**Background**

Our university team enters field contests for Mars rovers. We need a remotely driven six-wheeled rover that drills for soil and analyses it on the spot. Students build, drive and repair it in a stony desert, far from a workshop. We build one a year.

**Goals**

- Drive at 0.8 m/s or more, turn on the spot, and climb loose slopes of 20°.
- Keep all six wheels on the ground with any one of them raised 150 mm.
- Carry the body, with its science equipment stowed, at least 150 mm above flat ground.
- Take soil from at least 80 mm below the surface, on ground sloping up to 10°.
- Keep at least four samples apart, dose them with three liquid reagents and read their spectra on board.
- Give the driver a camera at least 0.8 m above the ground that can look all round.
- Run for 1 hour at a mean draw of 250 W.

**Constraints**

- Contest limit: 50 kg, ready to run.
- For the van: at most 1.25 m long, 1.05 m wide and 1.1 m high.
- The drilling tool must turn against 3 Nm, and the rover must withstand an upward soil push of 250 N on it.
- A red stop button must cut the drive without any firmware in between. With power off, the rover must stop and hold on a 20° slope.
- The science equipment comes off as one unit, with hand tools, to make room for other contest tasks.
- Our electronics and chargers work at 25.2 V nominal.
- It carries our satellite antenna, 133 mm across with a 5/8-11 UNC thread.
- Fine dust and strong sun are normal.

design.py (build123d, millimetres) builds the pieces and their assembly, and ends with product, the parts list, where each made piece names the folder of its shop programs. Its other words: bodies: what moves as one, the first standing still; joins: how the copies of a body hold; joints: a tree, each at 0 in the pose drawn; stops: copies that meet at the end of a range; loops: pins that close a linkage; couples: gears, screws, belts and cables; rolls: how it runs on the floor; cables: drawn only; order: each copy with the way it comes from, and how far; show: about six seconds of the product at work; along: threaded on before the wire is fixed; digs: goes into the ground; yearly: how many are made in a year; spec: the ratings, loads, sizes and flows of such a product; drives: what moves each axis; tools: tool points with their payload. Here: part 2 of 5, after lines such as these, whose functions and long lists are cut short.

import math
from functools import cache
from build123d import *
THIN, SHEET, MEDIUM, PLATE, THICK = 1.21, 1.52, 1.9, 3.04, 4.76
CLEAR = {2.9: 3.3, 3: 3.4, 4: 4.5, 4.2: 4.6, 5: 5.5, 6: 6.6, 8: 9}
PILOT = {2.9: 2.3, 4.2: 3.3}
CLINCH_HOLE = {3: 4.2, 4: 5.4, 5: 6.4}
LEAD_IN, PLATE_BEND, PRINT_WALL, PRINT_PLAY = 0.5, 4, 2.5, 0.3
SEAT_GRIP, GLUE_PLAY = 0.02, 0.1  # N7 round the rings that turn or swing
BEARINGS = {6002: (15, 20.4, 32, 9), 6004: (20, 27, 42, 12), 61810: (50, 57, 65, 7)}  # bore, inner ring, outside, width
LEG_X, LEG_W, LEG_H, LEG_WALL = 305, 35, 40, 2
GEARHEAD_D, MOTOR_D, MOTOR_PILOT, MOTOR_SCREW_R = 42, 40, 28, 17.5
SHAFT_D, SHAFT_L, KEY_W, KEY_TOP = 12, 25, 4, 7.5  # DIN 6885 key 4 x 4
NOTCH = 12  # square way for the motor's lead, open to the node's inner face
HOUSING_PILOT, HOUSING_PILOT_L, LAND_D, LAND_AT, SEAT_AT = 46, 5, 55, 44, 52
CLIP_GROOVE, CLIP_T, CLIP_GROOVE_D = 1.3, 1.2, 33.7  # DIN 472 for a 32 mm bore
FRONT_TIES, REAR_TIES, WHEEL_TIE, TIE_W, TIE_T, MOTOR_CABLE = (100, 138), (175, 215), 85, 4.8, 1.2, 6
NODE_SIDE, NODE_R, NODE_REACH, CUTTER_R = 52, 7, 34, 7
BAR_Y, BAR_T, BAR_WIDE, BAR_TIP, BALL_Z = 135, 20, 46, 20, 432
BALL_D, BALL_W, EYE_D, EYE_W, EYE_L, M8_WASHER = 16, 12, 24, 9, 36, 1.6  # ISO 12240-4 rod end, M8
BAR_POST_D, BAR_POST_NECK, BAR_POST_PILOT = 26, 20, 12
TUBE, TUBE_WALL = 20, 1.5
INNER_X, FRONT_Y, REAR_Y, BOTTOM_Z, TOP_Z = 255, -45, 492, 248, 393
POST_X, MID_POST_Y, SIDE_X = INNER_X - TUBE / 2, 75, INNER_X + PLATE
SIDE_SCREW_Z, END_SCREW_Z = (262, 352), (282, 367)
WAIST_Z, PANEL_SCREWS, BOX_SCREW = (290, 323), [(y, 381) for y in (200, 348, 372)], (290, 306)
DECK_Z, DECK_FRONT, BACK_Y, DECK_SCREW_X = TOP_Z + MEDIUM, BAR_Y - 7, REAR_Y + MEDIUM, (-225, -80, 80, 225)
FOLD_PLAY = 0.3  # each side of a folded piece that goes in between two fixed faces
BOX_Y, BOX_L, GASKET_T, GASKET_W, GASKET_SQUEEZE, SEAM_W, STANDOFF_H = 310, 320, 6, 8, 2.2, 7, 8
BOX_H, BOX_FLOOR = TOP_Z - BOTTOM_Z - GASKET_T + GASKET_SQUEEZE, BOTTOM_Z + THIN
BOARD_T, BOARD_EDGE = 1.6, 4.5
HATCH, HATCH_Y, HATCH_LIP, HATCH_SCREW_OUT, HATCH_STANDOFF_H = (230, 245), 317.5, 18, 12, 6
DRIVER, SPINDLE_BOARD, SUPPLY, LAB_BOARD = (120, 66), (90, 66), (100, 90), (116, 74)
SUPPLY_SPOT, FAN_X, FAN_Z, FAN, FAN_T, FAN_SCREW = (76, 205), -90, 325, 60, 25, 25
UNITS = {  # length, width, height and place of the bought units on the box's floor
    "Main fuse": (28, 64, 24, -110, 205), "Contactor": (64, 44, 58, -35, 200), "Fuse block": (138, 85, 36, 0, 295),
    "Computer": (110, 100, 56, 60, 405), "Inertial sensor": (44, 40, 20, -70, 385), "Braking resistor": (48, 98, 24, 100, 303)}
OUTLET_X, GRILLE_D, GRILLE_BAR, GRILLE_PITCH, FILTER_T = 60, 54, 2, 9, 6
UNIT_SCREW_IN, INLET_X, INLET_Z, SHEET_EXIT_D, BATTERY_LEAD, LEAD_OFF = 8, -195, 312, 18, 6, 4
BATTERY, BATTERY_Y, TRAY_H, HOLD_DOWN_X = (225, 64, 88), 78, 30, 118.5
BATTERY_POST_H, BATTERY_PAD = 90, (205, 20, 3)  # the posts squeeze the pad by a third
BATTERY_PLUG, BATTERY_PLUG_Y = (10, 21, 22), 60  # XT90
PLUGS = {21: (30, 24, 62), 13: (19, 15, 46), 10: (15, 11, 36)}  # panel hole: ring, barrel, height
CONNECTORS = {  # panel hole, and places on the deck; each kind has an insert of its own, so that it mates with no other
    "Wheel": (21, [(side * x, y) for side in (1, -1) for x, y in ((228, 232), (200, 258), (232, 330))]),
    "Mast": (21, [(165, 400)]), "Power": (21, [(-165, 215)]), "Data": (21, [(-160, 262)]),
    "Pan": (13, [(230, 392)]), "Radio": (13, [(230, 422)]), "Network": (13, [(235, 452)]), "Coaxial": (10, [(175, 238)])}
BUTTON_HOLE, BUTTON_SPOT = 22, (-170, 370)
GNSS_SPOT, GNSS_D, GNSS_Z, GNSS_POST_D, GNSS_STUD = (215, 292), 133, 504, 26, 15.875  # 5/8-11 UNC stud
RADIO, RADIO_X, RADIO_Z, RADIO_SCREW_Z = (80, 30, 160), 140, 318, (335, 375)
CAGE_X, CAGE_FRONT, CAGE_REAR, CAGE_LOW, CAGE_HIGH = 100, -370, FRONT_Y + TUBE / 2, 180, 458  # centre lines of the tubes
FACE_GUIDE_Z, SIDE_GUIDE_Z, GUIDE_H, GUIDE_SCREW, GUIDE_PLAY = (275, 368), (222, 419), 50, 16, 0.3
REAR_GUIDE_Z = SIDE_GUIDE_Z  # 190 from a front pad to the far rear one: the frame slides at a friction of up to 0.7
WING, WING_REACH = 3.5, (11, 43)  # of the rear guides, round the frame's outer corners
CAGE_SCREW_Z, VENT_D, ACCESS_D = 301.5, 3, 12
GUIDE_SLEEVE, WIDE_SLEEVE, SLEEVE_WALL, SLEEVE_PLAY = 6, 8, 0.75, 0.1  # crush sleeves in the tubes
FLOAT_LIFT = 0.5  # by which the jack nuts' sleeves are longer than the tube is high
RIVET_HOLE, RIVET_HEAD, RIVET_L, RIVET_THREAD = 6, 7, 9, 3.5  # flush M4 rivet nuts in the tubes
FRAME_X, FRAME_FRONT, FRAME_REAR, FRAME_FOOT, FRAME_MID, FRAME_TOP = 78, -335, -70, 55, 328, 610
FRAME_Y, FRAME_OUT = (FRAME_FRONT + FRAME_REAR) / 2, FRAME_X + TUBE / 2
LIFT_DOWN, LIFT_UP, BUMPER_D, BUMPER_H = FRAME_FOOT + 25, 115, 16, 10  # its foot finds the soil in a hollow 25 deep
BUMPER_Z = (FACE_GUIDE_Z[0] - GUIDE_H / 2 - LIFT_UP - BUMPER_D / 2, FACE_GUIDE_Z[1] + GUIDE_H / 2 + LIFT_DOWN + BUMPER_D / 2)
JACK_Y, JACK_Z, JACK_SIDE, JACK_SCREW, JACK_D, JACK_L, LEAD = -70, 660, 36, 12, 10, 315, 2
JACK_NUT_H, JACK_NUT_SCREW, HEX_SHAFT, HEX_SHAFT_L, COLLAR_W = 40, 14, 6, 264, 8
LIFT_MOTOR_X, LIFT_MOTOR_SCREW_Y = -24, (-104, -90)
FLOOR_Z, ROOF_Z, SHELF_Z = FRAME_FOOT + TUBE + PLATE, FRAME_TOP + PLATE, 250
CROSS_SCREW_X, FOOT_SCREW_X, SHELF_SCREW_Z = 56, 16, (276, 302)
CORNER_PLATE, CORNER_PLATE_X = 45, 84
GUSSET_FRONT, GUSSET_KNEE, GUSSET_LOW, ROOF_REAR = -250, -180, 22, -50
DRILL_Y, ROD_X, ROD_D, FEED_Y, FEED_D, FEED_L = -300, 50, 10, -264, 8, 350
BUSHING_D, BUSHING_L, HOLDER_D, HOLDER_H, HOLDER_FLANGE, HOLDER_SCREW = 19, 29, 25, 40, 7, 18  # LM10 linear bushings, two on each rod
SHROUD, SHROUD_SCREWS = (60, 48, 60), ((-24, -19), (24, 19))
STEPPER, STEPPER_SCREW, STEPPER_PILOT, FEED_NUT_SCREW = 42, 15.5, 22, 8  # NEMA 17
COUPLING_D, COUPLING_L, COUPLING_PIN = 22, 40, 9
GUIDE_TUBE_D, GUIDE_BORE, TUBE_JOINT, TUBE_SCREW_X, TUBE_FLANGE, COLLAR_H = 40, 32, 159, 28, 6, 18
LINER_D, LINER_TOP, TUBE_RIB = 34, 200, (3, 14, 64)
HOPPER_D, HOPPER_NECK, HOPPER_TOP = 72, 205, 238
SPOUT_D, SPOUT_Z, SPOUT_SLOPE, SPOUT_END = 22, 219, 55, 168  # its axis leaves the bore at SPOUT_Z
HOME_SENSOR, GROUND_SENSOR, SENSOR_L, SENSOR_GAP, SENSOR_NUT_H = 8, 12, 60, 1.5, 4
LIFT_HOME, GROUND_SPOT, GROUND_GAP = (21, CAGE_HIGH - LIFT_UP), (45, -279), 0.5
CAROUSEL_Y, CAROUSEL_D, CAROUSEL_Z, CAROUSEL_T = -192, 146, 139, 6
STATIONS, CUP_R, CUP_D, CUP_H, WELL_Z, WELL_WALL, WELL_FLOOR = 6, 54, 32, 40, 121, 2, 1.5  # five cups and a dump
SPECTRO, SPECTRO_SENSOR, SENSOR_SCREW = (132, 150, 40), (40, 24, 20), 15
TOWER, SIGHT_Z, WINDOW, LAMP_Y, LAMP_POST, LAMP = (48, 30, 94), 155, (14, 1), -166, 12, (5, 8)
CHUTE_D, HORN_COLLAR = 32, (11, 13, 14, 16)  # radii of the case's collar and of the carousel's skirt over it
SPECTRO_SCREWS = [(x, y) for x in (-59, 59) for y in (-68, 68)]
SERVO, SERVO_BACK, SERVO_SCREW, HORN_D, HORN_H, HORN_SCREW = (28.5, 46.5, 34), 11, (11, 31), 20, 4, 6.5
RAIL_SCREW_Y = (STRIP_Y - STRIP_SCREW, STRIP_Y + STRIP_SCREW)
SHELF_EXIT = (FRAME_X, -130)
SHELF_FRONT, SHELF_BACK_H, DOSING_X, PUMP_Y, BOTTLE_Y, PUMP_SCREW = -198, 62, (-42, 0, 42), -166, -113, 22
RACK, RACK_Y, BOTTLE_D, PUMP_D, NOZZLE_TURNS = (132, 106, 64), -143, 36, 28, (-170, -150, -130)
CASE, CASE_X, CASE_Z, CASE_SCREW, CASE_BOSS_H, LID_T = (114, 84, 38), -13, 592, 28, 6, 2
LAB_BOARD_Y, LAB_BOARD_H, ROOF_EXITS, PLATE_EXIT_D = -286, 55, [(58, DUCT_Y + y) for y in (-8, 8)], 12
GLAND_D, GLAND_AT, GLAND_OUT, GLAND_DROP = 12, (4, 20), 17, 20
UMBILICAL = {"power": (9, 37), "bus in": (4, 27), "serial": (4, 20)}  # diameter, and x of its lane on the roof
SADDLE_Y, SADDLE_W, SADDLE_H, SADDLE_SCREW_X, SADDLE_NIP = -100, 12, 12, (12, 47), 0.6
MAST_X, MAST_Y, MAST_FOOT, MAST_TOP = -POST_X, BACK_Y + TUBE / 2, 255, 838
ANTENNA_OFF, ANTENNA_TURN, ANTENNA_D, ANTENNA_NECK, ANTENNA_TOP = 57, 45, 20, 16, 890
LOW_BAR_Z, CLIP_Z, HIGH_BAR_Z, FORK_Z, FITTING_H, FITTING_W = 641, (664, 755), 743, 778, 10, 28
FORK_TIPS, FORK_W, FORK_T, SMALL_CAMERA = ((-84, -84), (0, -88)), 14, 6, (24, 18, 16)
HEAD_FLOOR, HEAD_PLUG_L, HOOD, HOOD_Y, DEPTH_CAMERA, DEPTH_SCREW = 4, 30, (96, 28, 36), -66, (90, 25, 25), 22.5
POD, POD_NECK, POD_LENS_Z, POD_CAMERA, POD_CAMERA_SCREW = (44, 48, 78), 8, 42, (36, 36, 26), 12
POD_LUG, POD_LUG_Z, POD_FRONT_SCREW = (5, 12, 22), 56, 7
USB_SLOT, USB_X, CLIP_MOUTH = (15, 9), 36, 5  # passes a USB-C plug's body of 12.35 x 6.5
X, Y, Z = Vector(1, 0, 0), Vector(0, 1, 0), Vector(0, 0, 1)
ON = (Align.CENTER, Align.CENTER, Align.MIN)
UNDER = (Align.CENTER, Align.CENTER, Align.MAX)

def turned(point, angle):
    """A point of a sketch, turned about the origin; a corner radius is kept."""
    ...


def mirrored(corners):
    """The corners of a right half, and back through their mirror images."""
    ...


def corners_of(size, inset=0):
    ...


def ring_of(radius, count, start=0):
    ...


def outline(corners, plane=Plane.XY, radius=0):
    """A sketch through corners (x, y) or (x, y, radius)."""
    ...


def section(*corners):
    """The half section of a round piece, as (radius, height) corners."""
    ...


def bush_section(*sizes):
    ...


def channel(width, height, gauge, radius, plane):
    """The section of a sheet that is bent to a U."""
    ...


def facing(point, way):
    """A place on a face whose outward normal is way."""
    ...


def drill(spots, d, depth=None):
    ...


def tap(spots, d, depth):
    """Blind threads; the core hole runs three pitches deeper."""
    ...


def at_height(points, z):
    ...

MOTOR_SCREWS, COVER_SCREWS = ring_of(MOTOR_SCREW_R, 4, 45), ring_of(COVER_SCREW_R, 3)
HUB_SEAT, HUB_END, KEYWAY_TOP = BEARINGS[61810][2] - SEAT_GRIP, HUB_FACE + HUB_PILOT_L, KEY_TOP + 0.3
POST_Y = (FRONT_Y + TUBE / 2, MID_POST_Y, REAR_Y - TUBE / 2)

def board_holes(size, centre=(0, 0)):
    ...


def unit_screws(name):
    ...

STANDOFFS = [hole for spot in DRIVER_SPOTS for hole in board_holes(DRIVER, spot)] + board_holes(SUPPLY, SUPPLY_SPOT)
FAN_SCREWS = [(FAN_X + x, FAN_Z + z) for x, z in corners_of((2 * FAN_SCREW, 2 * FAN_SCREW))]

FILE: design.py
AIR_INLET, AIR_OUTLET = facing((FAN_X, BOX_L / 2, FAN_Z - BOTTOM_Z), Y), facing((OUTLET_X, -BOX_L / 2, FAN_Z - BOTTOM_Z), -Y)


def grille(place):
    with BuildSketch(Plane(place)) as slots:
        Circle(GRILLE_D / 2)
        with GridLocations(GRILLE_PITCH, 0, GRILLE_D // GRILLE_PITCH - 1, 1):
            Rectangle(GRILLE_BAR, GRILLE_D + 1, mode=Mode.SUBTRACT)
    return slots.sketch


BOX_X = INNER_X - FOLD_PLAY


def make_box():
    """A folded tray, with a grille at the fan and another across from it."""
    corner = 2 * THIN + 0.5
    with BuildPart() as box:
        extrude(channel(2 * BOX_X, BOX_H, THIN, THIN, Plane.XZ), BOX_L / 2 - corner, both=True)
        extrude(channel(BOX_L, BOX_H, THIN, THIN, Plane.YZ), BOX_X - corner, both=True)
        drill([(x, y - BOX_Y) for x, y in STANDOFFS], CLINCH_HOLE[3])
        drill([(unit[3] + x, unit[4] + y - BOX_Y) for name, unit in UNITS.items() for x, y in unit_screws(name)], CLEAR[4])
        drill([facing((0, y - BOX_Y, z - BOTTOM_Z), X) for y, z in (*PANEL_SCREWS, BOX_SCREW)], CLINCH_HOLE[4])
        drill([facing((x, BOX_L / 2, z - BOTTOM_Z), Y) for x, z in FAN_SCREWS], CLEAR[4], THIN)
        drill([facing((INLET_X, -BOX_L / 2, INLET_Z - BOTTOM_Z), -Y)], SHEET_EXIT_D, THIN)
        for vent in (AIR_INLET, AIR_OUTLET):
            extrude(grille(vent), THIN, both=True, mode=Mode.SUBTRACT)
    return box.part


DECK_SCREWS = [(x, BAR_Y) for x in DECK_SCREW_X] + [(x, POST_Y[2]) for x in (-POST_X, 0, POST_X)]
HATCH_SCREWS = [(x * (HATCH[0] / 2 + HATCH_SCREW_OUT), y * (HATCH[1] / 2 + HATCH_SCREW_OUT)) for x in (-1, 0, 1) for y in (-1, 0, 1) if x or y]
HATCH_Z = TOP_Z + HATCH_STANDOFF_H


def make_deck():
    """Stays on the chassis, with the sockets and the stop button. Their leads are plugged, and the fuses changed, through its hatch."""
    notch = BAR_POST_D / 2 + 1
    with BuildPart() as deck:
        extrude(outline(mirrored([(notch, BAR_Y + notch, notch - 1), (notch, DECK_FRONT), (SIDE_X, DECK_FRONT), (SIDE_X, REAR_Y)]), radius=2), MEDIUM)
        extrude(outline(corners_of(HATCH), Plane((0, HATCH_Y, 0)), 8), MEDIUM, mode=Mode.SUBTRACT)
        drill([(x, HATCH_Y + y) for x, y in HATCH_SCREWS], CLINCH_HOLE[3])
        drill(DECK_SCREWS, CLEAR[4])
        for hole, spots in CONNECTORS.values():
            drill(spots, hole + 0.2)
        drill([BUTTON_SPOT], BUTTON_HOLE + 0.3)
        drill([GNSS_SPOT], CLEAR[8])
    return deck.part


def make_hatch():
    with BuildPart() as hatch:
        extrude(outline(corners_of(HATCH, -HATCH_LIP), radius=6), SHEET)
        drill(HATCH_SCREWS, CLEAR[3])
    return hatch.part


def make_hatch_gasket():
    """The hatch squeezes it by a third, down to the standoffs"""
    with BuildPart() as gasket:
        extrude(outline(corners_of(HATCH, -GASKET_W), radius=8 + GASKET_W), GASKET_T)
        extrude(outline(corners_of(HATCH), radius=8), GASKET_T, mode=Mode.SUBTRACT)
    return gasket.part


def make_gasket():
    with BuildPart() as gasket:
        with BuildSketch():
            RectangleRounded(2 * INNER_X - 0.4, BOX_L + 3, 1)
            RectangleRounded(2 * INNER_X - 2 * GASKET_W, BOX_L + 3 - 2 * GASKET_W, 3, mode=Mode.SUBTRACT)
        extrude(amount=GASKET_T)
    return gasket.part


TRAY_X, TRAY_W, TRAY_EAR = POST_X - TUBE / 2 - FOLD_PLAY, BATTERY[1] + 2 * SHEET + 1, 30


def make_battery_tray():
    with BuildPart() as tray:
        extrude(channel(TRAY_W, TRAY_H, SHEET, SHEET, Plane.YZ), TRAY_X - 2 * SHEET - 0.5, both=True)
        extrude(channel(2 * TRAY_X, SIDE_SCREW_Z[1] + 9 - BOTTOM_Z, SHEET, SHEET, Plane.XZ.offset(BATTERY_Y - MID_POST_Y)), TRAY_EAR / 2, both=True)
        drill([facing((0, MID_POST_Y - BATTERY_Y, z - BOTTOM_Z), X) for z in SIDE_SCREW_Z], CLEAR[5])
        drill(mirrored([(HOLD_DOWN_X, 0)]), CLEAR[5])
    return tray.part


def make_hold_down():
    with BuildPart() as bar:
        with BuildSketch():
            SlotCenterToCenter(2 * HOLD_DOWN_X, 24)
        extrude(amount=PLATE)
        drill(mirrored([(HOLD_DOWN_X, 0)]), CLEAR[5])
    return bar.part


def make_board(size):
    with BuildPart() as board:
        with BuildSketch():
            Rectangle(*size)
        extrude(amount=BOARD_T)
        drill(board_holes(size), 3.2)
    return board.part


def make_driver_board():
    return make_board(DRIVER)


def make_spindle_board():
    return make_board(SPINDLE_BOARD)


def make_supply_board():
    return make_board(SUPPLY)


def make_lab_board():
    return make_board(LAB_BOARD)


GNSS_POST_H, GNSS_STUD_L = GNSS_Z - DECK_Z, 21
GNSS_POST_SECTION = [(0, 0), (GNSS_POST_D / 2 - LEAD_IN, 0), (GNSS_POST_D / 2, LEAD_IN), (GNSS_POST_D / 2, GNSS_POST_H), (6.3, GNSS_POST_H), (6.3, GNSS_POST_H + 4.15),
                     (GNSS_STUD / 2, GNSS_POST_H + 4.15), (GNSS_STUD / 2, GNSS_POST_H + GNSS_STUD_L - 1.5), (GNSS_STUD / 2 - 1.5, GNSS_POST_H + GNSS_STUD_L), (0, GNSS_POST_H + GNSS_STUD_L)]


def make_antenna_post():
    with BuildPart() as post:
        revolve(section(*GNSS_POST_SECTION), Axis.Z)
        tap([facing((0, 0, 0), -Z)], 8, 20)
    return post.part


# Square tubes of the cage, the inner frame and the mast

def guide_screws(heights):
    return [z + side * GUIDE_SCREW for z in heights for side in (-1, 1)]


def sleeve_holes(spots, face, sleeve):
    return [(at, face, sleeve + SLEEVE_PLAY, TUBE) for at in spots]


def rivet_holes(spots, face):
    return [(at, face, RIVET_HOLE, TUBE_WALL) for at in spots]


def inner_screw_holes(at, face, d):
    """The screw's head goes in by that face, and bears on the far wall only."""
    return [(at, face, ACCESS_D, TUBE_WALL), (at, -face, CLEAR[d], TUBE_WALL)]


HALF = TUBE / 2
FITTINGS_Z = sorted((LOW_BAR_Z, *CLIP_Z, HIGH_BAR_Z, FORK_Z))
HEAD_SCREW_Z = MAST_TOP - HEAD_PLUG_L / 2
CROSS_HOLES = rivet_holes((CROSS_SCREW_X, -CROSS_SCREW_X), Z)
TUBES = {  # direction, start, end, and holes as (where along it, face, diameter, depth)
    "Cage upright": (Z, CAGE_LOW + HALF, CAGE_HIGH - HALF, sleeve_holes(guide_screws(FACE_GUIDE_Z), X, GUIDE_SLEEVE) + sleeve_holes(guide_screws(SIDE_GUIDE_Z), Y, GUIDE_SLEEVE)),
    "Cage rear upright": (Z, CAGE_LOW + HALF, CAGE_HIGH - HALF, sleeve_holes(guide_screws(REAR_GUIDE_Z), X, GUIDE_SLEEVE) + inner_screw_holes(CAGE_SCREW_Z, -Y, 5)),
    "Cage low rail": (Y, CAGE_FRONT - HALF, CAGE_REAR + HALF, []),
    "Cage top rail": (Y, CAGE_FRONT - HALF, CAGE_REAR - HALF, [(JACK_Y, Z, JACK_D + 2, TUBE), *sleeve_holes((JACK_Y + JACK_NUT_SCREW, JACK_Y - JACK_NUT_SCREW), Z, WIDE_SLEEVE)]),
    "Cage cross rail": (X, HALF - CAGE_X, CAGE_X - HALF, [(0, -Z, VENT_D, TUBE_WALL)]),
    "Carrier beam": (X, -INNER_X, INNER_X, inner_screw_holes(POST_X, Z, 6) + inner_screw_holes(-POST_X, Z, 6)),
    "Carrier arm": (Y, CAGE_REAR + HALF, MID_POST_Y + HALF, inner_screw_holes(MID_POST_Y, Z, 6)),
    "Frame upright": (Z, FRAME_FOOT, FRAME_TOP, rivet_holes(BUMPER_Z, -Y)),
    "Frame rear upright": (Z, FRAME_FOOT, FRAME_TOP, rivet_holes(SHELF_SCREW_Z, -Y)),
    "Frame side rail": (Y, FRAME_FRONT + HALF, FRAME_REAR - HALF, [(FRAME_Y, -Z, VENT_D, TUBE_WALL)]),
    "Frame strip rail": (Y, FRAME_FRONT + HALF, FRAME_REAR - HALF, rivet_holes(RAIL_SCREW_Y, Z)),
    "Frame cross rail": (X, HALF - FRAME_X, FRAME_X - HALF, CROSS_HOLES),
    "Frame foot rail": (X, HALF - FRAME_X, FRAME_X - HALF, CROSS_HOLES + rivet_holes((FOOT_SCREW_X, -FOOT_SCREW_X), -Y)),
    "Frame head rail": (X, HALF - FRAME_X, FRAME_X - HALF, CROSS_HOLES + rivet_holes((CASE_X + CASE_SCREW, CASE_X - CASE_SCREW), -Y)),
    "Mast": (Z, MAST_FOOT, MAST_TOP, [*sleeve_holes(END_SCREW_Z, Y, WIDE_SLEEVE), *rivet_holes([z + FITTING_H / 2 for z in FITTINGS_Z], Y), (HEAD_SCREW_Z, Y, CLEAR[2.9], TUBE_WALL)])}


def make_tube(name):
    way, start, end, holes = TUBES[name]
    with BuildPart() as tube:
        with BuildSketch(Plane((0, 0, 0), z_dir=way)):
            Rectangle(TUBE, TUBE)
            Rectangle(TUBE - 2 * TUBE_WALL, TUBE - 2 * TUBE_WALL, mode=Mode.SUBTRACT)
        extrude(amount=end - start)
        for at, face, d, depth in holes:
            with Locations(facing(way * (at - start) + face * HALF, face)):
                if d == RIVET_HOLE:
                    CounterSinkHole(d / 2, RIVET_HEAD / 2, depth, 90)
                else:
                    Hole(d / 2, depth)
    return tube.part


def make_cage_upright():
    return make_tube("Cage upright")


def make_cage_rear_upright():
    return make_tube("Cage rear upright")


def make_cage_low_rail():
    return make_tube("Cage low rail")


def make_cage_top_rail():
    return make_tube("Cage top rail")


def make_cage_cross_rail():
    return make_tube("Cage cross rail")


def make_carrier_beam():
    return make_tube("Carrier beam")


def make_carrier_arm():
    return make_tube("Carrier arm")


def make_frame_upright():
    return make_tube("Frame upright")


def make_frame_rear_upright():
    return make_tube("Frame rear upright")


def make_frame_side_rail():
    return make_tube("Frame side rail")


def make_frame_strip_rail():
    return make_tube("Frame strip rail")


def make_frame_cross_rail():
    return make_tube("Frame cross rail")


def make_frame_foot_rail():
    return make_tube("Frame foot rail")


def make_frame_head_rail():
    return make_tube("Frame head rail")


def make_mast():
    return make_tube("Mast")


def make_corner_plate():
    """Braces a rear corner of the inner frame's foot."""
    with BuildPart() as plate:
        extrude(outline([(-4, 0), (0, 4), (0, CORNER_PLATE), (-12, CORNER_PLATE, 3), (-CORNER_PLATE, 12, 3), (-CORNER_PLATE, 0)]), PLATE)
    return plate.part


def make_sleeve(d, length=TUBE):
    """Keeps a screw from crushing the tube that it passes"""
    with BuildPart() as sleeve:
        Cylinder(d / 2, length, align=ON)
        drill([(0, 0)], d - 2 * SLEEVE_WALL)
    return sleeve.part


def make_guide_sleeve():
    return make_sleeve(GUIDE_SLEEVE)


def make_wide_sleeve():
    return make_sleeve(WIDE_SLEEVE)


def make_float_sleeve():
    return make_sleeve(GUIDE_SLEEVE, TUBE + FLOAT_LIFT)


def make_guide(reach, depth, window_at):
    """A sliding block: screwed to an upright by its underside, with its pad at +x."""
    with BuildPart() as guide:
        extrude(outline([(-8, -GUIDE_H / 2, 3), (reach - 1.5, -GUIDE_H / 2), (reach, 3 - GUIDE_H / 2), (reach, GUIDE_H / 2 - 3), (reach - 1.5, GUIDE_H / 2), (-8, GUIDE_H / 2, 3)]), depth)
        with BuildSketch(Plane.YZ):
            with Locations((0, window_at)):
                SlotOverall(22, 9)
        extrude(amount=reach, both=True, mode=Mode.SUBTRACT)
        drill([facing((0, side * GUIDE_SCREW, 0), -Z) for side in (1, -1)], PILOT[4.2], 15)
    return guide.part


def make_face_guide():
    return make_guide(FRAME_FRONT - HALF - CAGE_FRONT - GUIDE_PLAY, 24, 13)


def make_corner_guide():
    """A face guide with a wing on the frame's outer side, so that the frame's rear can't lean on the jacks"""
    start, end = WING_REACH
    pad = CAGE_X - HALF - FRAME_OUT - GUIDE_PLAY
    with BuildPart() as guide:
        add(make_face_guide())
        wing = [(-GUIDE_H / 2, -WING), (GUIDE_H / 2, -WING), (GUIDE_H / 2, pad - 1), (GUIDE_H / 2 - 3, pad), (3 - GUIDE_H / 2, pad), (-GUIDE_H / 2, pad - 1)]
        extrude(outline(wing, Plane.YZ.offset(start)), end - start)
    return guide.part


def make_side_guide():
    return make_guide(CAGE_X - FRAME_OUT - GUIDE_PLAY, 36, 24)


# Plates of the inner frame, drawn in the rover's own x and y

CROSS_SCREWS = [(side * CROSS_SCREW_X, y) for y in (FRAME_FRONT, FRAME_REAR) for side in (1, -1)]
ROD_SPOTS, TUBE_SCREWS = mirrored([(ROD_X, DRILL_Y)]), mirrored([(TUBE_SCREW_X, DRILL_Y)])
GUIDE_NOSE_D = 38


def make_floor():
    with BuildPart() as floor:
        extrude(outline(mirrored([(FRAME_X - HALF - 3, FRAME_FRONT - HALF), (FRAME_X - HALF - 3, FRAME_REAR + HALF)]), radius=2), PLATE)  # clear of the welds
        drill(CROSS_SCREWS, CLEAR[4])
        drill(ROD_SPOTS, CLEAR[5])
        drill([(0, DRILL_Y)], GUIDE_NOSE_D + 0.6)
        drill([(0, CAROUSEL_Y - CUP_R)], CHUTE_D + 2)
        drill([GROUND_SPOT], GROUND_SENSOR + 0.2)
        drill(TUBE_SCREWS, CLINCH_HOLE[4])
        drill([(x, CAROUSEL_Y + y) for x, y in SPECTRO_SCREWS], CLEAR[2.9])
    return floor.part


JACK_SCREWS = [(side * JACK_SCREW, side * JACK_SCREW) for side in (1, -1)]
STEPPER_SCREWS = corners_of((2 * STEPPER_SCREW, 2 * STEPPER_SCREW))
SADDLE_SCREWS = [(x, SADDLE_Y) for x in SADDLE_SCREW_X]


def make_roof():
    """Its sides are bent up as the gussets that carry the jacks."""
    flat, high = FRAME_OUT - PLATE - PLATE_BEND, JACK_Z - FRAME_TOP + JACK_SIDE / 2 + 3
    gusset = [(GUSSET_FRONT, 0), (ROOF_REAR, 0), (ROOF_REAR, high, 3), (JACK_Y - JACK_SIDE / 2 - 6, high, 6), (GUSSET_KNEE, GUSSET_LOW, 10), (GUSSET_FRONT, GUSSET_LOW, 3)]
    with BuildPart() as roof:
        extrude(channel(2 * FRAME_OUT, high, PLATE, PLATE_BEND, Plane.XZ), -GUSSET_FRONT)
        extrude(outline(gusset, Plane.YZ), FRAME_OUT, both=True, mode=Mode.INTERSECT)
        extrude(outline(mirrored([(flat - 0.5, FRAME_FRONT - HALF + 1, 2), (flat - 0.5, GUSSET_FRONT)])), PLATE)
        drill([facing((0, JACK_Y, JACK_Z - FRAME_TOP), X)], 14)
        drill([facing((0, JACK_Y + y, JACK_Z - FRAME_TOP + z), X) for y, z in JACK_SCREWS], CLINCH_HOLE[4])
        drill(CROSS_SCREWS, CLEAR[4])
        drill(ROD_SPOTS, CLEAR[5])
        drill([(LIFT_MOTOR_X, y) for y in LIFT_MOTOR_SCREW_Y], CLEAR[4])
        drill([(0, DRILL_Y)], HOME_SENSOR + 0.2)
        drill([(0, FEED_Y)], STEPPER_PILOT + 0.3)
        drill([(x, FEED_Y + y) for x, y in STEPPER_SCREWS], CLEAR[3])
        drill(ROOF_EXITS, PLATE_EXIT_D)
        drill(SADDLE_SCREWS, CLEAR[2.9])
        drill(board_holes(LAB_BOARD, (0, LAB_BOARD_Y)), 3)
    return roof.part


def make_cable_saddle():
    """Nips the umbilical's three cables to the roof"""
    left, right = SADDLE_SCREW_X[0] - 4, SADDLE_SCREW_X[1] + 4
    with BuildPart() as saddle:
        extrude(outline([(left, 0), (right, 0), (right, SADDLE_H, 2), (left, SADDLE_H, 2)], Plane.XZ), SADDLE_W / 2, both=True)
        with BuildSketch(Plane.XZ):
            for d, x in UMBILICAL.values():
                with Locations((x, 0)):
                    SlotOverall(2 * (d - SADDLE_NIP), d, rotation=90)
        extrude(amount=SADDLE_W, both=True, mode=Mode.SUBTRACT)
        drill([facing((x, 0, 0), -Z) for x in SADDLE_SCREW_X], PILOT[2.9], 9)
    return saddle.part


PUMP_SCREWS = [(x, PUMP_Y + side * PUMP_SCREW) for x in DOSING_X for side in (1, -1)]


def make_shelf():
    back = FRAME_REAR - HALF
    profile = [(SHELF_FRONT, 0), (back, 0, PLATE + PLATE_BEND), (back, SHELF_BACK_H), (back - PLATE, SHELF_BACK_H), (back - PLATE, PLATE, PLATE_BEND), (SHELF_FRONT, PLATE)]
    with BuildPart() as shelf:
        extrude(outline(profile, Plane.YZ), FRAME_OUT - 1, both=True)
        x, z = LIFT_HOME[0], LIFT_HOME[1] - SHELF_Z  # a tab for the lift's home sensor
        extrude(outline([(x - 12, SHELF_BACK_H), (x + 12, SHELF_BACK_H), (x + 12, z + 12, 6), (x - 12, z + 12, 6)], Plane.XZ.offset(-back)), PLATE)
        drill([facing((x, back, z), Y)], HOME_SENSOR + 0.2, PLATE)
        drill([facing((side * FRAME_X, back, z - SHELF_Z), Y) for side in (1, -1) for z in SHELF_SCREW_Z], CLEAR[4], PLATE)
        drill([(x, BOTTLE_Y) for x in DOSING_X], BOTTLE_D + 0.6)
        drill([(x, PUMP_Y) for x in DOSING_X], PUMP_D + 1)
        drill(PUMP_SCREWS, CLEAR[2.9])
        drill([SHELF_EXIT], PLATE_EXIT_D)
    return shelf.part


# Drill

HOLDER_SCREWS = [(0, HOLDER_SCREW), (0, -HOLDER_SCREW)]
FEED_OFF = FEED_Y - DRILL_Y
CARRIAGE_SCREWS = {4: [*MOTOR_SCREWS, *((side * ROD_X, y) for side in (1, -1) for _, y in HOLDER_SCREWS)], 3: [*SHROUD_SCREWS, *mirrored([(FEED_NUT_SCREW, FEED_OFF)])]}


def make_carriage():
    with BuildPart() as carriage:
        extrude(outline(mirrored([(ROD_X + HOLDER_D / 2, -SHROUD[1] / 2), (ROD_X + HOLDER_D / 2, SHROUD[1] / 2), (16, SHROUD[1] / 2), (16, FEED_OFF + 13)]), radius=4), THICK)
        drill([(0, 0)], MOTOR_PILOT + 0.3)
        drill(mirrored([(ROD_X, 0)]), ROD_D + 3)
        drill([(0, FEED_OFF)], 10.5)
        for size, spots in CARRIAGE_SCREWS.items():
            drill(spots, CLEAR[size])
    return carriage.part


def make_bushing_holder():
    """One stands above the carriage and one below it on each rod; the bushings are bonded in at the far ends, and cure lined up on the rods."""
    with BuildPart() as holder:
        with BuildSketch():
            SlotOverall(SHROUD[1], HOLDER_D - 3, rotation=90)
        extrude(amount=HOLDER_FLANGE)
        Cylinder(HOLDER_D / 2, HOLDER_H, align=ON)
        with Locations((0, 0, HOLDER_H)):
            CounterBoreHole(ROD_D / 2 + 1.5, BUSHING_D / 2 + GLUE_PLAY, BUSHING_L)
        drill(HOLDER_SCREWS, CLEAR[4])
    return holder.part


def make_motor_shroud():
    """Keeps soil off the spindle's gearhead."""
    with BuildPart() as shroud:
        with BuildSketch():
            RectangleRounded(*SHROUD[:2], 4)
        extrude(amount=SHROUD[2])
        with BuildSketch():
            RectangleRounded(SHROUD[0] - 2 * PRINT_WALL, SHROUD[1] - 2 * PRINT_WALL, 2)
            with Locations(*SHROUD_SCREWS):
                Rectangle(9, 9, mode=Mode.SUBTRACT)
        extrude(amount=SHROUD[2] - PRINT_WALL, mode=Mode.SUBTRACT)
        drill([(0, 0)], GEARHEAD_D + 2 * PRINT_PLAY)
        drill([facing((x, y, 0), -Z) for x, y in SHROUD_SCREWS], PILOT[2.9], 11)
    return shroud.part


COUPLING_SET = COUPLING_L - 8


def make_coupling():
    with BuildPart() as coupling:
        revolve(bush_section(SHAFT_D, COUPLING_D, COUPLING_L, LEAD_IN), Axis.Z)
        Box(KEYWAY_TOP, KEY_W, COUPLING_L, align=(Align.MIN, Align.CENTER, Align.MIN), mode=Mode.SUBTRACT)
        drill([facing((0, 0, COUPLING_PIN), Y)], 4)
        drill([facing((-COUPLING_D / 2, 0, COUPLING_SET), -X)], 5, COUPLING_D / 2)
    return coupling.part


def make_guide_tube():
    with BuildPart() as tube:
        with BuildSketch():
            SlotOverall(2 * TUBE_SCREW_X + 14, GUIDE_TUBE_D + 4)
        extrude(amount=TUBE_FLANGE)
        Cylinder(GUIDE_TUBE_D / 2, TUBE_JOINT - FLOOR_Z, align=ON)
        Cylinder(GUIDE_NOSE_D / 2, FLOOR_Z - FRAME_FOOT, align=UNDER)  # stands on the soil with the frame
        thick, wide, high = TUBE_RIB
        extrude(outline([(0, 0), (-GUIDE_TUBE_D / 2 - wide, 0), (-GUIDE_TUBE_D / 2 - wide, TUBE_FLANGE), (1 - GUIDE_TUBE_D / 2, high), (0, high)], Plane.YZ), thick / 2, both=True)
        drill([(0, 0)], LINER_D + 2 * GLUE_PLAY)
        drill(mirrored([(TUBE_SCREW_X, 0)]), CLEAR[4])
    return tube.part


def make_tube_liner():
    """Steel, for the flight to run in with its grit"""
    with BuildPart() as liner:
        Cylinder(LINER_D / 2, LINER_TOP - FRAME_FOOT, align=ON)
        drill([(0, 0)], GUIDE_BORE)
    return liner.part


def make_tube_collar():
    with BuildPart() as collar:
        revolve(bush_section(GUIDE_TUBE_D + PRINT_PLAY, GUIDE_TUBE_D + 5, COLLAR_H, LEAD_IN), Axis.Z)
    return collar.part


def make_hopper():
    """Soil spills from the auger into the cone, and runs down the spout, even with the rover 15 degrees nose down."""
    neck, top, liner = HOPPER_NECK - TUBE_JOINT, HOPPER_TOP - TUBE_JOINT, LINER_TOP - TUBE_JOINT
    slope = Plane((0, GUIDE_BORE / 2, SPOUT_Z - TUBE_JOINT), z_dir=(0, *turned((1, 0), -SPOUT_SLOPE))).offset(-8)
    with BuildPart() as spout:
        with Locations(slope):
            Cylinder(SPOUT_D / 2, top + SPOUT_D, align=ON)
        split(bisect_by=Plane.XY.offset(SPOUT_END - TUBE_JOINT))
    with BuildPart() as hopper:
        revolve(section((0, 0), (GUIDE_TUBE_D / 2, 0), (GUIDE_TUBE_D / 2, neck), (HOPPER_D / 2, top), (0, top)), Axis.Z)
        add(spout.part)
        with Locations(slope):
            Cylinder(SPOUT_D / 2 - 2, top + SPOUT_D, align=ON, mode=Mode.SUBTRACT)
        revolve(section((0, 0), (LINER_D / 2 + GLUE_PLAY, 0), (LINER_D / 2 + GLUE_PLAY, liner), (GUIDE_BORE / 2, liner), (GUIDE_BORE / 2, neck - 3),
                        (HOPPER_D / 2 - PRINT_WALL, top), (0, top)), Axis.Z, mode=Mode.SUBTRACT)
    return hopper.part


# Laboratory

def open_box(size, wall=PRINT_WALL, bosses=(), boss=9):
    """The plan of a printed box's room, less its screw bosses."""
    with BuildSketch() as room:
        RectangleRounded(size[0] - 2 * wall, size[1] - 2 * wall, 1.5)
        if bosses:
            with Locations(*bosses):
                Rectangle(boss, boss, mode=Mode.SUBTRACT)
    return room.sketch


SERVO_SCREWS = [(side * SERVO_SCREW[0], -SERVO_SCREW[1]) for side in (1, -1)]
HORN_SCREWS = mirrored([(HORN_SCREW, 0)])
CAROUSEL_SERVO_SCREWS = [turned(spot, 180) for spot in SERVO_SCREWS]
SENSOR_SCREWS, TOWER_FACE = mirrored([(SENSOR_SCREW, 0)]), SPECTRO[1] / 2
SIGHT = Plane((0, TOWER_FACE, SIGHT_Z - FLOOR_Z), x_dir=X, z_dir=-Y).location
CASE_PORT_Z = 26


def make_spectrometer_case():
    """Carries the carousel's servo, and in its tower the spectrometer, which looks sideways through a window at the liquid over the
    rear cup's sediment. Spoil falls through the chute at the front."""
    tower, wall = (0, TOWER_FACE + TOWER[1] / 2, 0), PRINT_WALL
    with BuildPart() as case:
        extrude(outline(corners_of(SPECTRO), radius=4), SPECTRO[2])
        extrude(open_box(SPECTRO, bosses=SPECTRO_SCREWS, boss=10), SPECTRO[2] - wall, mode=Mode.SUBTRACT)
        with Locations(tower):
            Box(*TOWER, align=ON)
            Box(TOWER[0] - 2 * wall, TOWER[1] - 2 * wall, TOWER[2] - wall, align=ON, mode=Mode.SUBTRACT)
        with Locations((0, TOWER_FACE, 0)):
            Box(TOWER[0] - 2 * wall, 3 * wall, SPECTRO[2] - wall, align=ON, mode=Mode.SUBTRACT)
        with Locations((0, -CUP_R, 0)):
            Cylinder(CHUTE_D / 2 + 3, SPECTRO[2], align=ON)
        with Locations((0, 0, SPECTRO[2])):
            Cylinder(HORN_COLLAR[1], 6, align=ON)
        drill([(0, -CUP_R)], CHUTE_D)
        drill([(0, 0)], 2 * HORN_COLLAR[0])
        drill(CAROUSEL_SERVO_SCREWS, CLEAR[3])
        with Locations(SIGHT):
            CounterBoreHole(WINDOW[0] / 2 - 2, WINDOW[0] / 2 + GLUE_PLAY, WINDOW[1], wall)
        drill([SIGHT * Pos(x, y) for x, y in SENSOR_SCREWS], CLEAR[3], wall)
        drill([facing((x, y, 0), -Z) for x, y in SPECTRO_SCREWS], PILOT[2.9], 12)
        drill([facing((SPECTRO[0] / 2, 0, CASE_PORT_Z), X)], 11, wall)
    return case.part


CAROUSEL_FOOT = FLOOR_Z + SPECTRO[2] - PRINT_WALL + HORN_H
DUMP_SPOT, *CUP_SPOTS = ring_of(CUP_R, STATIONS, -90)
CUP_Z, WELL_D = WELL_Z + WELL_FLOOR, CUP_D + 2 * PRINT_PLAY


def make_carousel():
    """Five wells for the cups, and a pipe through which the spout dumps the soil from above the wanted depth. A skirt keeps spills from the servo."""
    foot, well = CAROUSEL_FOOT - CAROUSEL_Z, WELL_Z - CAROUSEL_Z
    with BuildPart() as carousel:
        Cylinder(CAROUSEL_D / 2, CAROUSEL_T, align=ON)
        with BuildSketch():
            Circle(HORN_COLLAR[3])
            Circle(HORN_COLLAR[2], mode=Mode.SUBTRACT)
            Circle(HORN_D / 2)
        extrude(amount=foot)
        with Locations(*at_height(CUP_SPOTS, well)):
            Cylinder(WELL_D / 2 + WELL_WALL, -well, align=ON)
        with Locations((*DUMP_SPOT, well)):
            Cylinder(WELL_D / 2 + WELL_WALL, CUP_H + WELL_FLOOR, align=ON)
        with Locations(*at_height(CUP_SPOTS, CAROUSEL_T)):
            CounterSinkHole(WELL_D / 2, WELL_D / 2 + LEAD_IN, CAROUSEL_Z + CAROUSEL_T - CUP_Z, 90)
        drill(CUP_SPOTS, CUP_D - 12)
        drill([DUMP_SPOT], CHUTE_D - 2)
        drill(HORN_SCREWS, CLEAR[3])
    return carousel.part


NOZZLES = [(x, CAROUSEL_Y + y) for x, y in (turned((CUP_R, 0), angle) for angle in NOZZLE_TURNS)]
LAMP_PLACE = facing((0, LAMP_Y + LAMP_POST / 2 - RACK_Y, SIGHT_Z - SHELF_Z + RACK[2]), Y)

def make_reagent_rack():
    """Holds the bottles, hides the pumps' motors, and aims the three hoses at the cups. Its post carries the lamp across the cup from the spectrometer."""
    screws, nozzles, post = [(x, y - RACK_Y) for x, y in PUMP_SCREWS], [(x, y - RACK_Y) for x, y in NOZZLES], (0, LAMP_Y - RACK_Y)
    drop = -LAMP_PLACE.position.Z
    with BuildPart() as rack:
        extrude(outline(corners_of(RACK), radius=4), RACK[2])
        extrude(open_box(RACK, bosses=screws, boss=8).moved(Pos(0, 0, PRINT_WALL)), RACK[2], mode=Mode.SUBTRACT)
        (left, _), _, (right, front) = nozzles
        extrude(outline([(left - 7, -RACK[1] / 2), (left - 7, front - 7, 20), (right + 7, front - 7, 4), (right + 7, -RACK[1] / 2)]), 5)
        with Locations(post):
            Box(LAMP_POST, LAMP_POST, drop + LAMP_POST / 2, align=UNDER)
        drill([(post[0], post[1] - 2.5, PRINT_WALL)], 4, PRINT_WALL + drop + 2)
        drill([LAMP_PLACE], LAMP[0] + 2 * GLUE_PLAY, LAMP[1])
        drill(nozzles, 4.2)
        drill(at_height(screws, RACK[2]), PILOT[2.9], 13)
        drill([facing((RACK[0] / 2, PUMP_Y - RACK_Y, 10), X)], 11, PRINT_WALL)
    return rack.part


LID_SCREWS = corners_of(CASE, 6)
CASE_SCREWS = mirrored([(CASE_SCREW, FRAME_TOP - HALF - CASE_Z)])
CASE_EXIT_X, GLAND_PLACE = -30, Plane((CASE[0] / 2, *GLAND_AT), x_dir=Y, z_dir=X).location


def make_driver_case():
    """Deep enough for the spindle's board with its plugs mated."""
    with BuildPart() as case:
        extrude(outline(corners_of(CASE), radius=2), CASE[2])
        extrude(open_box(CASE, bosses=LID_SCREWS).moved(Pos(0, 0, PRINT_WALL)), CASE[2], mode=Mode.SUBTRACT)
        with Locations(*at_height(board_holes(SPINDLE_BOARD), PRINT_WALL)):
            Cylinder(3.5, CASE_BOSS_H, align=ON)
        drill([GLAND_PLACE], GLAND_D + PRINT_PLAY, PRINT_WALL)
        drill([facing((CASE_EXIT_X, CASE[1] / 2, CASE[2] / 2 + 3), Y)], 9, PRINT_WALL)
        drill(board_holes(SPINDLE_BOARD), PILOT[2.9])
        drill(at_height(LID_SCREWS, CASE[2]), PILOT[2.9], 11)
        drill(CASE_SCREWS, CLEAR[4])
    return case.part


def make_case_lid():
    with BuildPart() as lid:
        extrude(outline(corners_of(CASE), radius=2), LID_T)
        drill(LID_SCREWS, CLEAR[2.9])
    return lid.part


# Mast fittings

ANTENNAS = [turned((side * ANTENNA_OFF, 0), ANTENNA_TURN) for side in (1, -1)]


def make_fitting(arms=None, height=FITTING_H, holes=(), hole_d=0):
    """A collar that slides down the mast and is held by one screw from the rear, with its arms flush at the top."""
    with BuildPart() as fitting:
        extrude(outline(corners_of((FITTING_W, FITTING_W)), radius=2), FITTING_H)
        if arms:
            extrude(arms.moved(Pos(0, 0, FITTING_H - height)), height)
            drill(holes, hole_d)
        Box(TUBE + 2 * PRINT_PLAY, TUBE + 2 * PRINT_PLAY, FITTING_H, align=ON, mode=Mode.SUBTRACT)
        drill([facing((0, FITTING_W / 2, FITTING_H / 2), Y)], CLEAR[4], HALF)
    return fitting.part


def antenna_arms():
    with BuildSketch() as arms:
        Rectangle(2 * ANTENNA_OFF, 13, rotation=ANTENNA_TURN)
        with Locations(*ANTENNAS):
            Circle(ANTENNA_D / 2 + 5)
    return arms.sketch


def make_lower_antenna_bar():
    return make_fitting(antenna_arms(), holes=ANTENNAS, hole_d=ANTENNA_NECK + 2 * PRINT_PLAY)


def make_upper_antenna_bar():
    return make_fitting(antenna_arms(), holes=ANTENNAS, hole_d=ANTENNA_D + 2 * PRINT_PLAY)


CLIP_EYE = (0, -HALF - 9)


def make_cable_clip():
    """Its eye is open, so that the leads are laid in with their plugs on."""
    with BuildSketch() as eye:
        with Locations(CLIP_EYE):
            Circle(9)
            Rectangle(CLIP_MOUTH, 9, align=(Align.CENTER, Align.MAX), mode=Mode.SUBTRACT)
    return make_fitting(eye.sketch, holes=[CLIP_EYE], hole_d=12)


def make_camera_fork():
    with BuildSketch() as arms:
        for start, end in (((0, 0), FORK_TIPS[1]), FORK_TIPS):
            SlotCenterPoint((Vector(start) + Vector(end)) / 2, end, FORK_W)
    return make_fitting(arms.sketch, FORK_T, FORK_TIPS, CLEAR[3])


SERVO_MID = SERVO_BACK - SERVO[1] / 2
HOOD_BACK = HOOD_Y + HOOD[1] / 2


def make_mast_head():
    """Plugs into the mast, with a pocket for the pan servo and a hood for the depth camera."""
    wide, high, plug = SERVO[0] / 2 + 3, HEAD_FLOOR + SERVO[2], TUBE - 2 * TUBE_WALL - 2 * PRINT_PLAY
    with BuildPart() as head:
        extrude(outline(mirrored([(wide, HOOD_BACK), (wide, SERVO_BACK + 3, 2)])), high - 2)
        Box(plug, plug, HEAD_PLUG_L, align=UNDER)
        chamfer(head.faces().sort_by(Axis.Z)[0].edges(), 1)
        with Locations((0, HOOD_Y, 0)):
            Box(*HOOD, align=ON)
        with Locations((0, HOOD_Y - PRINT_WALL, HOOD[2] / 2)):
            Box(DEPTH_CAMERA[0] + 1, HOOD[1], DEPTH_CAMERA[2] + 1, mode=Mode.SUBTRACT)
        with Locations((0, SERVO_MID, HEAD_FLOOR)):
            Box(SERVO[0] + 2 * PRINT_PLAY, SERVO[1] + 2 * PRINT_PLAY, high, align=ON, mode=Mode.SUBTRACT)
        drill(SERVO_SCREWS, CLEAR[3])
        drill([facing((side * DEPTH_SCREW, HOOD_BACK, HOOD[2] / 2), Y) for side in (1, -1)], CLEAR[3], PRINT_WALL)
        extrude(outline(corners_of(USB_SLOT), Plane((USB_X, HOOD_BACK, HOOD[2] / 2), x_dir=X, z_dir=-Y), 2), PRINT_WALL, mode=Mode.SUBTRACT)
        drill([facing((0, SERVO_BACK + 3, high / 2), Y)], 10, 3)
        drill([facing((0, HALF, HEAD_SCREW_Z - MAST_TOP), Y)], PILOT[2.9], 13)
    return head.part


POD_SCREWS = mirrored([(POD[0] / 2 - 5.5, 5.5 - POD[1] / 2)])
POD_FRONT, POD_PIVOT = facing((0, -POD[1] / 2, POD_NECK + POD[2] - POD_FRONT_SCREW), -Y), facing((POD[0] / 2 + POD_LUG[0], 0, POD_NECK + POD_LUG_Z - 5), X)
POD_CAMERA_SCREWS = mirrored([(POD_CAMERA_SCREW, POD_NECK + POD_LENS_Z)])


def make_camera_pod():
    lens = facing((0, -POD[1] / 2, POD_NECK + POD_LENS_Z), -Y)
    with BuildPart() as pod:
        Cylinder(HORN_D / 2, POD_NECK, align=ON)
        extrude(outline(corners_of(POD), Plane.XY.offset(POD_NECK), 4), POD[2])
        with Locations(lens):
            Cylinder(17.5, 4, align=ON)
        extrude(open_box(POD, bosses=POD_SCREWS, boss=7).moved(Pos(0, 0, POD_NECK + PRINT_WALL)), POD[2], mode=Mode.SUBTRACT)
        with Locations((POD[0] / 2 + POD_LUG[0] / 2, 0, POD_NECK + POD_LUG_Z)):
            Box(*POD_LUG)
        drill([lens * Pos(0, 0, 4)], 25, 4 + PRINT_WALL)
        drill([POD_FRONT], CLEAR[2.9], PRINT_WALL)
        drill([POD_PIVOT], PILOT[2.9], POD_LUG[0] + PRINT_WALL)
        drill(HORN_SCREWS, CLEAR[3])
        drill(at_height(POD_SCREWS, POD_NECK + POD[2]), PILOT[2.9], 11)
        drill([facing((x, POD[1] / 2, z), Y) for x, z in POD_CAMERA_SCREWS], CLEAR[3], PRINT_WALL)
        drill([facing((0, POD[1] / 2, POD_NECK + POD_LENS_Z - 10), Y)], 7, PRINT_WALL)
    return pod.part


def make_pod_lid():
    with BuildPart() as lid:
        extrude(outline(corners_of(POD), radius=4), LID_T)
        with Locations((0, PRINT_WALL - POD[1] / 2, 0)):
            Box(10, 8, POD_FRONT_SCREW + 4, align=(Align.CENTER, Align.MIN, Align.MAX))
        drill(POD_SCREWS, CLEAR[2.9])
        drill([facing((0, PRINT_WALL - POD[1] / 2, -POD_FRONT_SCREW), -Y)], PILOT[2.9], 8)
    return lid.part


# Standard parts

def make_screw(d, head, key=0, tip=0.12, length=0):
    """A screw from the half section of its head, with a hexagon socket."""
    top = max(z for _, z, *_ in head)
    with BuildPart() as screw:
        revolve(section((0, -length), (d / 2 - tip * d, -length), (d / 2, tip * d * (2 if tip > 0.2 else 1) - length), *head, (0, top)), Axis.Z)
        with BuildSketch(Plane.XY.offset(top)):
            RegularPolygon(key / 2, 6, major_radius=False)
        extrude(amount=-0.3 * d, mode=Mode.SUBTRACT)
    return screw.part


def make_cap_screw(d, length):
    head, key = {3: (5.5, 2.5), 4: (7, 3), 5: (8.5, 4), 6: (10, 5), 8: (13, 6)}[d]
    return make_screw(d, [(d / 2, 0), (head / 2, 0), (head / 2, 0.9 * d), (0.45 * head, d)], key, length=length)


def make_button_screw(d, length):
    head, key = {3: (5.7, 2), 4: (7.6, 2.5), 5: (9.5, 3), 6: (10.5, 4), 8: (14, 5)}[d]
    return make_screw(d, [(d / 2, 0), (head / 2, 0), (head / 2, 0.15 * d), (0.4 * d, 0.55 * d)], key, length=length)


def make_countersunk_screw(d, length):
    return make_screw(d, [(d / 2, -0.62 * d), (1.12 * d, 0)], 0.625 * d, length=length)


def make_tapping_screw(d, length):
    return make_screw(d, [(d / 2, 0), (0.95 * d, 0), (0.95 * d, 0.48 * d), (0.62 * d, 0.83 * d)], 0.6 * d, 0.4, length)


def make_ring(bore, outside, height, base=0):
    with BuildPart() as ring:
        with BuildSketch(Plane.XY.offset(base)):
            Circle(outside / 2)
            if bore:
                Circle(bore / 2, mode=Mode.SUBTRACT)
        extrude(amount=height)
    return ring.part


def make_revolved(*corners):
    with BuildPart() as piece:
        revolve(section(*corners), Axis.Z)
    return piece.part


def make_nut(d, flats, height, collar=0):
    with BuildPart() as nut:
        with BuildSketch():
            RegularPolygon(flats / 2, 6, major_radius=False)
        extrude(amount=height)
        if collar:
            Cylinder(0.46 * flats, height + collar, align=ON)
        drill([(0, 0)], d)
    return nut.part


def make_lock_nut(d):
    return make_nut(d, *{4: (7, 3.2, 1.8), 5: (8, 4.7, 1.5), 6: (10, 5.2, 1.8), 8: (13, 6.8, 2.4)}[d])


def make_clinch_nut(d):
    body = {4: 7.9, 5: 8.7}[d]
    return make_revolved((d / 2, -0.9), (CLINCH_HOLE[d] / 2, -0.9), (CLINCH_HOLE[d] / 2, 0), (body / 2, 0), (body / 2, 2), (d / 2, 2))


def make_inner_ring(number):
    bore, shoulder, _, width = BEARINGS[number]
    return make_ring(bore, shoulder, width)


def make_outer_ring(number):
    _, shoulder, outside, width = BEARINGS[number]
    return make_ring(shoulder + 0.6, outside, width)


def make_circlip(bore, outside, thickness=CLIP_T):
    with BuildPart() as clip:
        with BuildSketch():
            Circle(outside / 2)
            Circle(bore / 2, mode=Mode.SUBTRACT)
            Rectangle(outside, 4, align=(Align.MIN, Align.CENTER), mode=Mode.SUBTRACT)
        extrude(amount=thickness)
    return clip.part


def make_grommet(hole, wall, bore):
    lip = hole / 2 + 1.5
    return make_revolved((bore / 2, -wall - 1.5), (lip, -wall - 1.5), (lip, -wall), (hole / 2, -wall), (hole / 2, 0), (lip, 0), (lip, 1.5), (bore / 2, 1.5))


def make_leg_grommet():
    """Split, and square: it is put round the lead and slid into the node's notch."""
    inner, outer = math.sqrt((HOUSING_PILOT / 2) ** 2 - (NOTCH / 2 + 1.5) ** 2), NODE_SIDE / 2
    with BuildPart() as grommet:
        extrude(outline(mirrored([(NOTCH / 2 + 1.5, inner - 1.2), (NOTCH / 2 + 1.5, inner), (NOTCH / 2, inner), (NOTCH / 2, outer), (NOTCH / 2 + 1.5, outer), (NOTCH / 2 + 1.5, outer + 1.5)])), NOTCH)
        drill([facing((0, outer, NOTCH / 2), Y)], MOTOR_CABLE)
    return grommet.part


def make_bumper():
    return make_revolved((2.3, 0), (BUMPER_D / 2, 0), (BUMPER_D / 2, BUMPER_H, 1.5), (4.5, BUMPER_H), (4.5, 4), (2.3, 4))


def make_box_grommet():
    with BuildPart() as grommet:
        add(make_grommet(SHEET_EXIT_D, THIN, 0))
        drill([(0, LEAD_OFF), (0, -LEAD_OFF)], BATTERY_LEAD)
    return grommet.part


def make_rivet_nut():
    """As set, with its bulge behind the tube's wall."""
    body, bulge = RIVET_HOLE / 2, RIVET_HOLE / 2 + 0.8
    return make_revolved((2.3, 0), (RIVET_HEAD / 2, 0), (body, body - RIVET_HEAD / 2), (body, -TUBE_WALL), (bulge, -TUBE_WALL), (bulge, -TUBE_WALL - 1.2), (body, -TUBE_WALL - 1.2),
                         (body, -RIVET_L), (2, -RIVET_L), (2, -RIVET_THREAD), (2.3, -RIVET_THREAD))


def make_gland():
    """An elbow; its thread points to -z, and the cable leaves along -x."""
    mouth = facing((-GLAND_DROP, 0, GLAND_OUT), -X)
    with BuildPart() as gland:
        revolve(section((0, -8), (GLAND_D / 2, -8), (GLAND_D / 2, 0), (8, 0), (8, 3.5), (6.5, 3.5), (6.5, GLAND_OUT), (0, GLAND_OUT)), Axis.Z)
        with Locations(mouth):
            Cylinder(8.5, GLAND_DROP + 8.5, align=UNDER)
            Hole(MOTOR_CABLE / 2, GLAND_DROP + 4)
        drill([facing((0, 0, -8), -Z)], 7, GLAND_OUT + 8)
    return gland.part


def make_seam_seal():
    """A bead in an upright corner of the box, down into the bends at its floor."""
    with BuildPart() as bead:
        extrude(outline([(0, 0), (-SEAM_W, 0), (0, -SEAM_W)]), BOX_H - THIN)
        fillet(bead.faces().sort_by(Axis.Z)[0].edges().sort_by(SortBy.LENGTH)[:2], THIN)
    return bead.part


def make_battery_post():
    with BuildPart() as post:
        with BuildSketch():
            RegularPolygon(4, 6, major_radius=False, rotation=30)
        extrude(amount=BATTERY_POST_H)
        drill([facing((0, 0, 0), -Z), facing((0, 0, BATTERY_POST_H), Z)], 5, 12)
    return post.part


# Bought units. Each is drawn to its outer size, with the holes that hold it and no terminals

def make_gearmotor(gearhead, motor_length):
    back = -gearhead - motor_length
    with BuildPart() as motor:
        revolve(section((0, back), (MOTOR_D / 2, back), (MOTOR_D / 2, -gearhead), (GEARHEAD_D / 2, -gearhead), (GEARHEAD_D / 2, 0), (MOTOR_PILOT / 2 - 0.02, 0),
                        (MOTOR_PILOT / 2 - 0.02, 2), (0, 2)), Axis.Z)
        drill([(0, 0, 2)], SHAFT_D + 0.1, 22)
        drill(MOTOR_SCREWS, 4, 9)
    return motor.part


def make_gearmotor_shaft():
    with BuildPart() as shaft:
        revolve(section((0, -19.9), (SHAFT_D / 2 - 0.01, -19.9), (SHAFT_D / 2 - 0.01, SHAFT_L - LEAD_IN), (SHAFT_D / 2 - LEAD_IN, SHAFT_L), (0, SHAFT_L)), Axis.Z)
        with BuildSketch(Plane.YZ.offset(KEY_TOP - KEY_W)):
            with Locations((0, SHAFT_L - 9)):
                SlotOverall(16, KEY_W - 0.02, rotation=90)
        extrude(amount=KEY_W)
        drill([(0, 0, SHAFT_L)], 4, 10)
    return shaft.part


def make_rod_end():
    with BuildPart() as eye:
        Cylinder(EYE_D / 2, EYE_W)
        with Locations(facing((EYE_L, 0, 0), X)):
            Cylinder(6.25, EYE_L - 11, align=UNDER)
            Hole(4, 18)
        Sphere(BALL_D / 2 + 0.03, mode=Mode.SUBTRACT)
    return eye.part


def make_rod_ball():
    with BuildPart() as ball:
        Sphere(BALL_D / 2)
        Box(BALL_D, BALL_D, BALL_W, mode=Mode.INTERSECT)
        drill([(0, 0)], 8.02)
    return ball.part


def make_block(size, screws=(), d=4, depth=8, radius=2):
    """A cased unit that stands on z = 0, with tapped holes in its underside."""
    with BuildPart() as block:
        extrude(outline(corners_of(size), radius=radius), size[2])
        if screws:
            drill([facing((x, y, 0), -Z) for x, y in screws], d, depth)
    return block.part


def make_battery():
    with BuildPart() as battery:
        Box(*BATTERY, align=ON)
        fillet(battery.edges().filter_by(Axis.X), 3)
        with Locations((-BATTERY[0] / 2, BATTERY_PLUG_Y - BATTERY_Y, INLET_Z - BOTTOM_Z - SHEET)):
            Box(BATTERY_PLUG[2], BATTERY_PLUG[0], BATTERY_PLUG[1], mode=Mode.SUBTRACT)
    return battery.part


def make_leg_tie(wide=LEG_W, high=LEG_H):
    """Round a leg tube and the cables on it."""
    def loop(grown):
        return outline(mirrored([(wide / 2 + grown, -high / 2 - grown), (wide / 2 + grown, high / 2 + 0.7 * grown), (MOTOR_CABLE + 0.3 * grown, high / 2 + MOTOR_CABLE + 0.3 + grown)]))
    with BuildPart() as tie:
        extrude(loop(TIE_T), TIE_W / 2, both=True)
        with Locations((0, high / 2 + MOTOR_CABLE + 1, 0)):
            Box(7, 5, TIE_W + 2, align=(Align.CENTER, Align.MIN, Align.CENTER))
        extrude(loop(0), TIE_W, both=True, mode=Mode.SUBTRACT)
    return tie.part


def make_loom_tie(bundle):
    with BuildPart() as tie:
        Cylinder(bundle / 2 + 1, 2.5)
        with Locations((bundle / 2 + 2, 0)):
            Box(4, 4.5, 4)
        drill([(0, 0)], bundle)
    return tie.part


def make_unit(name):
    return make_block(UNITS[name][:3], unit_screws(name))


def make_fan():
    with BuildPart() as fan:
        extrude(outline(corners_of((FAN, FAN)), radius=4), FAN_T)
        drill([(0, 0)], FAN - 4)
        Cylinder(13, FAN_T, align=ON)
        with PolarLocations(FAN / 4 + 5, 7), Locations(Location((0, 0, FAN_T / 2), (40, 0, 0))):
            Box(18, 18, 1.5)
        drill(corners_of((2 * FAN_SCREW, 2 * FAN_SCREW)), 4.3)
    return fan.part


def make_socket(hole):
    ring, barrel, _ = PLUGS[hole]
    return make_revolved((0, -22), (hole / 2 - 2, -22), (hole / 2 - 2, -10), (hole / 2, -10), (hole / 2, 0), (ring / 2, 0), (ring / 2, 3), (barrel / 2, 3), (barrel / 2, 12), (0, 12))


def make_plug(hole):
    _, barrel, height = PLUGS[hole]
    return make_revolved((0, 12), (barrel / 2, 12), (barrel / 2, height), (0, height))


def make_plug_ring(hole):
    ring, barrel, height = PLUGS[hole]
    return make_revolved((barrel / 2, 0), (ring / 2 - 1, 0), (ring / 2, 1), (ring / 2, 0.28 * height - 2), (ring / 2 - 1.5, 0.28 * height), (barrel / 2, 0.28 * height))


def make_stop_switch():
    return make_revolved((0, -45), (10, -45), (10, -14), (BUTTON_HOLE / 2, -14), (BUTTON_HOLE / 2, 0), (30, 0), (30, 2), (15, 2), (15, 16), (0, 16))


def make_stop_mushroom():
    return make_revolved((0, 16), (10, 16), (10, 22), (20, 24), (20, 33, 5), (0, 36))


GNSS_RIM = (27, 35)


def make_gnss_antenna():
    low, high = GNSS_RIM
    with BuildPart() as antenna:
        with BuildSketch(Plane.XZ):
            with BuildLine():
                Polyline((0, high + 18), (0, GNSS_STUD_L + 3), (GNSS_STUD / 2, GNSS_STUD_L + 3), (GNSS_STUD / 2, 0), (28, 0), (42, low - 6), (GNSS_D / 2 - 4, low), (GNSS_D / 2 - 4, high))
                RadiusArc((GNSS_D / 2 - 4, high), (0, high + 18), -120)
            make_face()
        revolve(axis=Axis.Z)
    return antenna.part


def make_gnss_bumper():
    low, high = GNSS_RIM
    return make_revolved((GNSS_D / 2 - 4, low), (GNSS_D / 2, low, 3), (GNSS_D / 2, high, 3), (GNSS_D / 2 - 4, high))


def make_radio():
    with BuildPart() as radio:
        with Locations((0, RADIO[1] / 2, 0)):
            add(make_block(RADIO, radius=8))
        drill([facing((0, 0, z - RADIO_Z), -Y) for z in RADIO_SCREW_Z], 4, 10)
    return radio.part


def make_knob(stud):
    with BuildPart() as knob:
        revolve(section((0, -stud), (2.5, -stud), (3, 0.6 - stud), (3, 0), (8, 0), (8, 10), (10, 12), (10, 32, 4), (0, 32)), Axis.Z)
    return knob.part
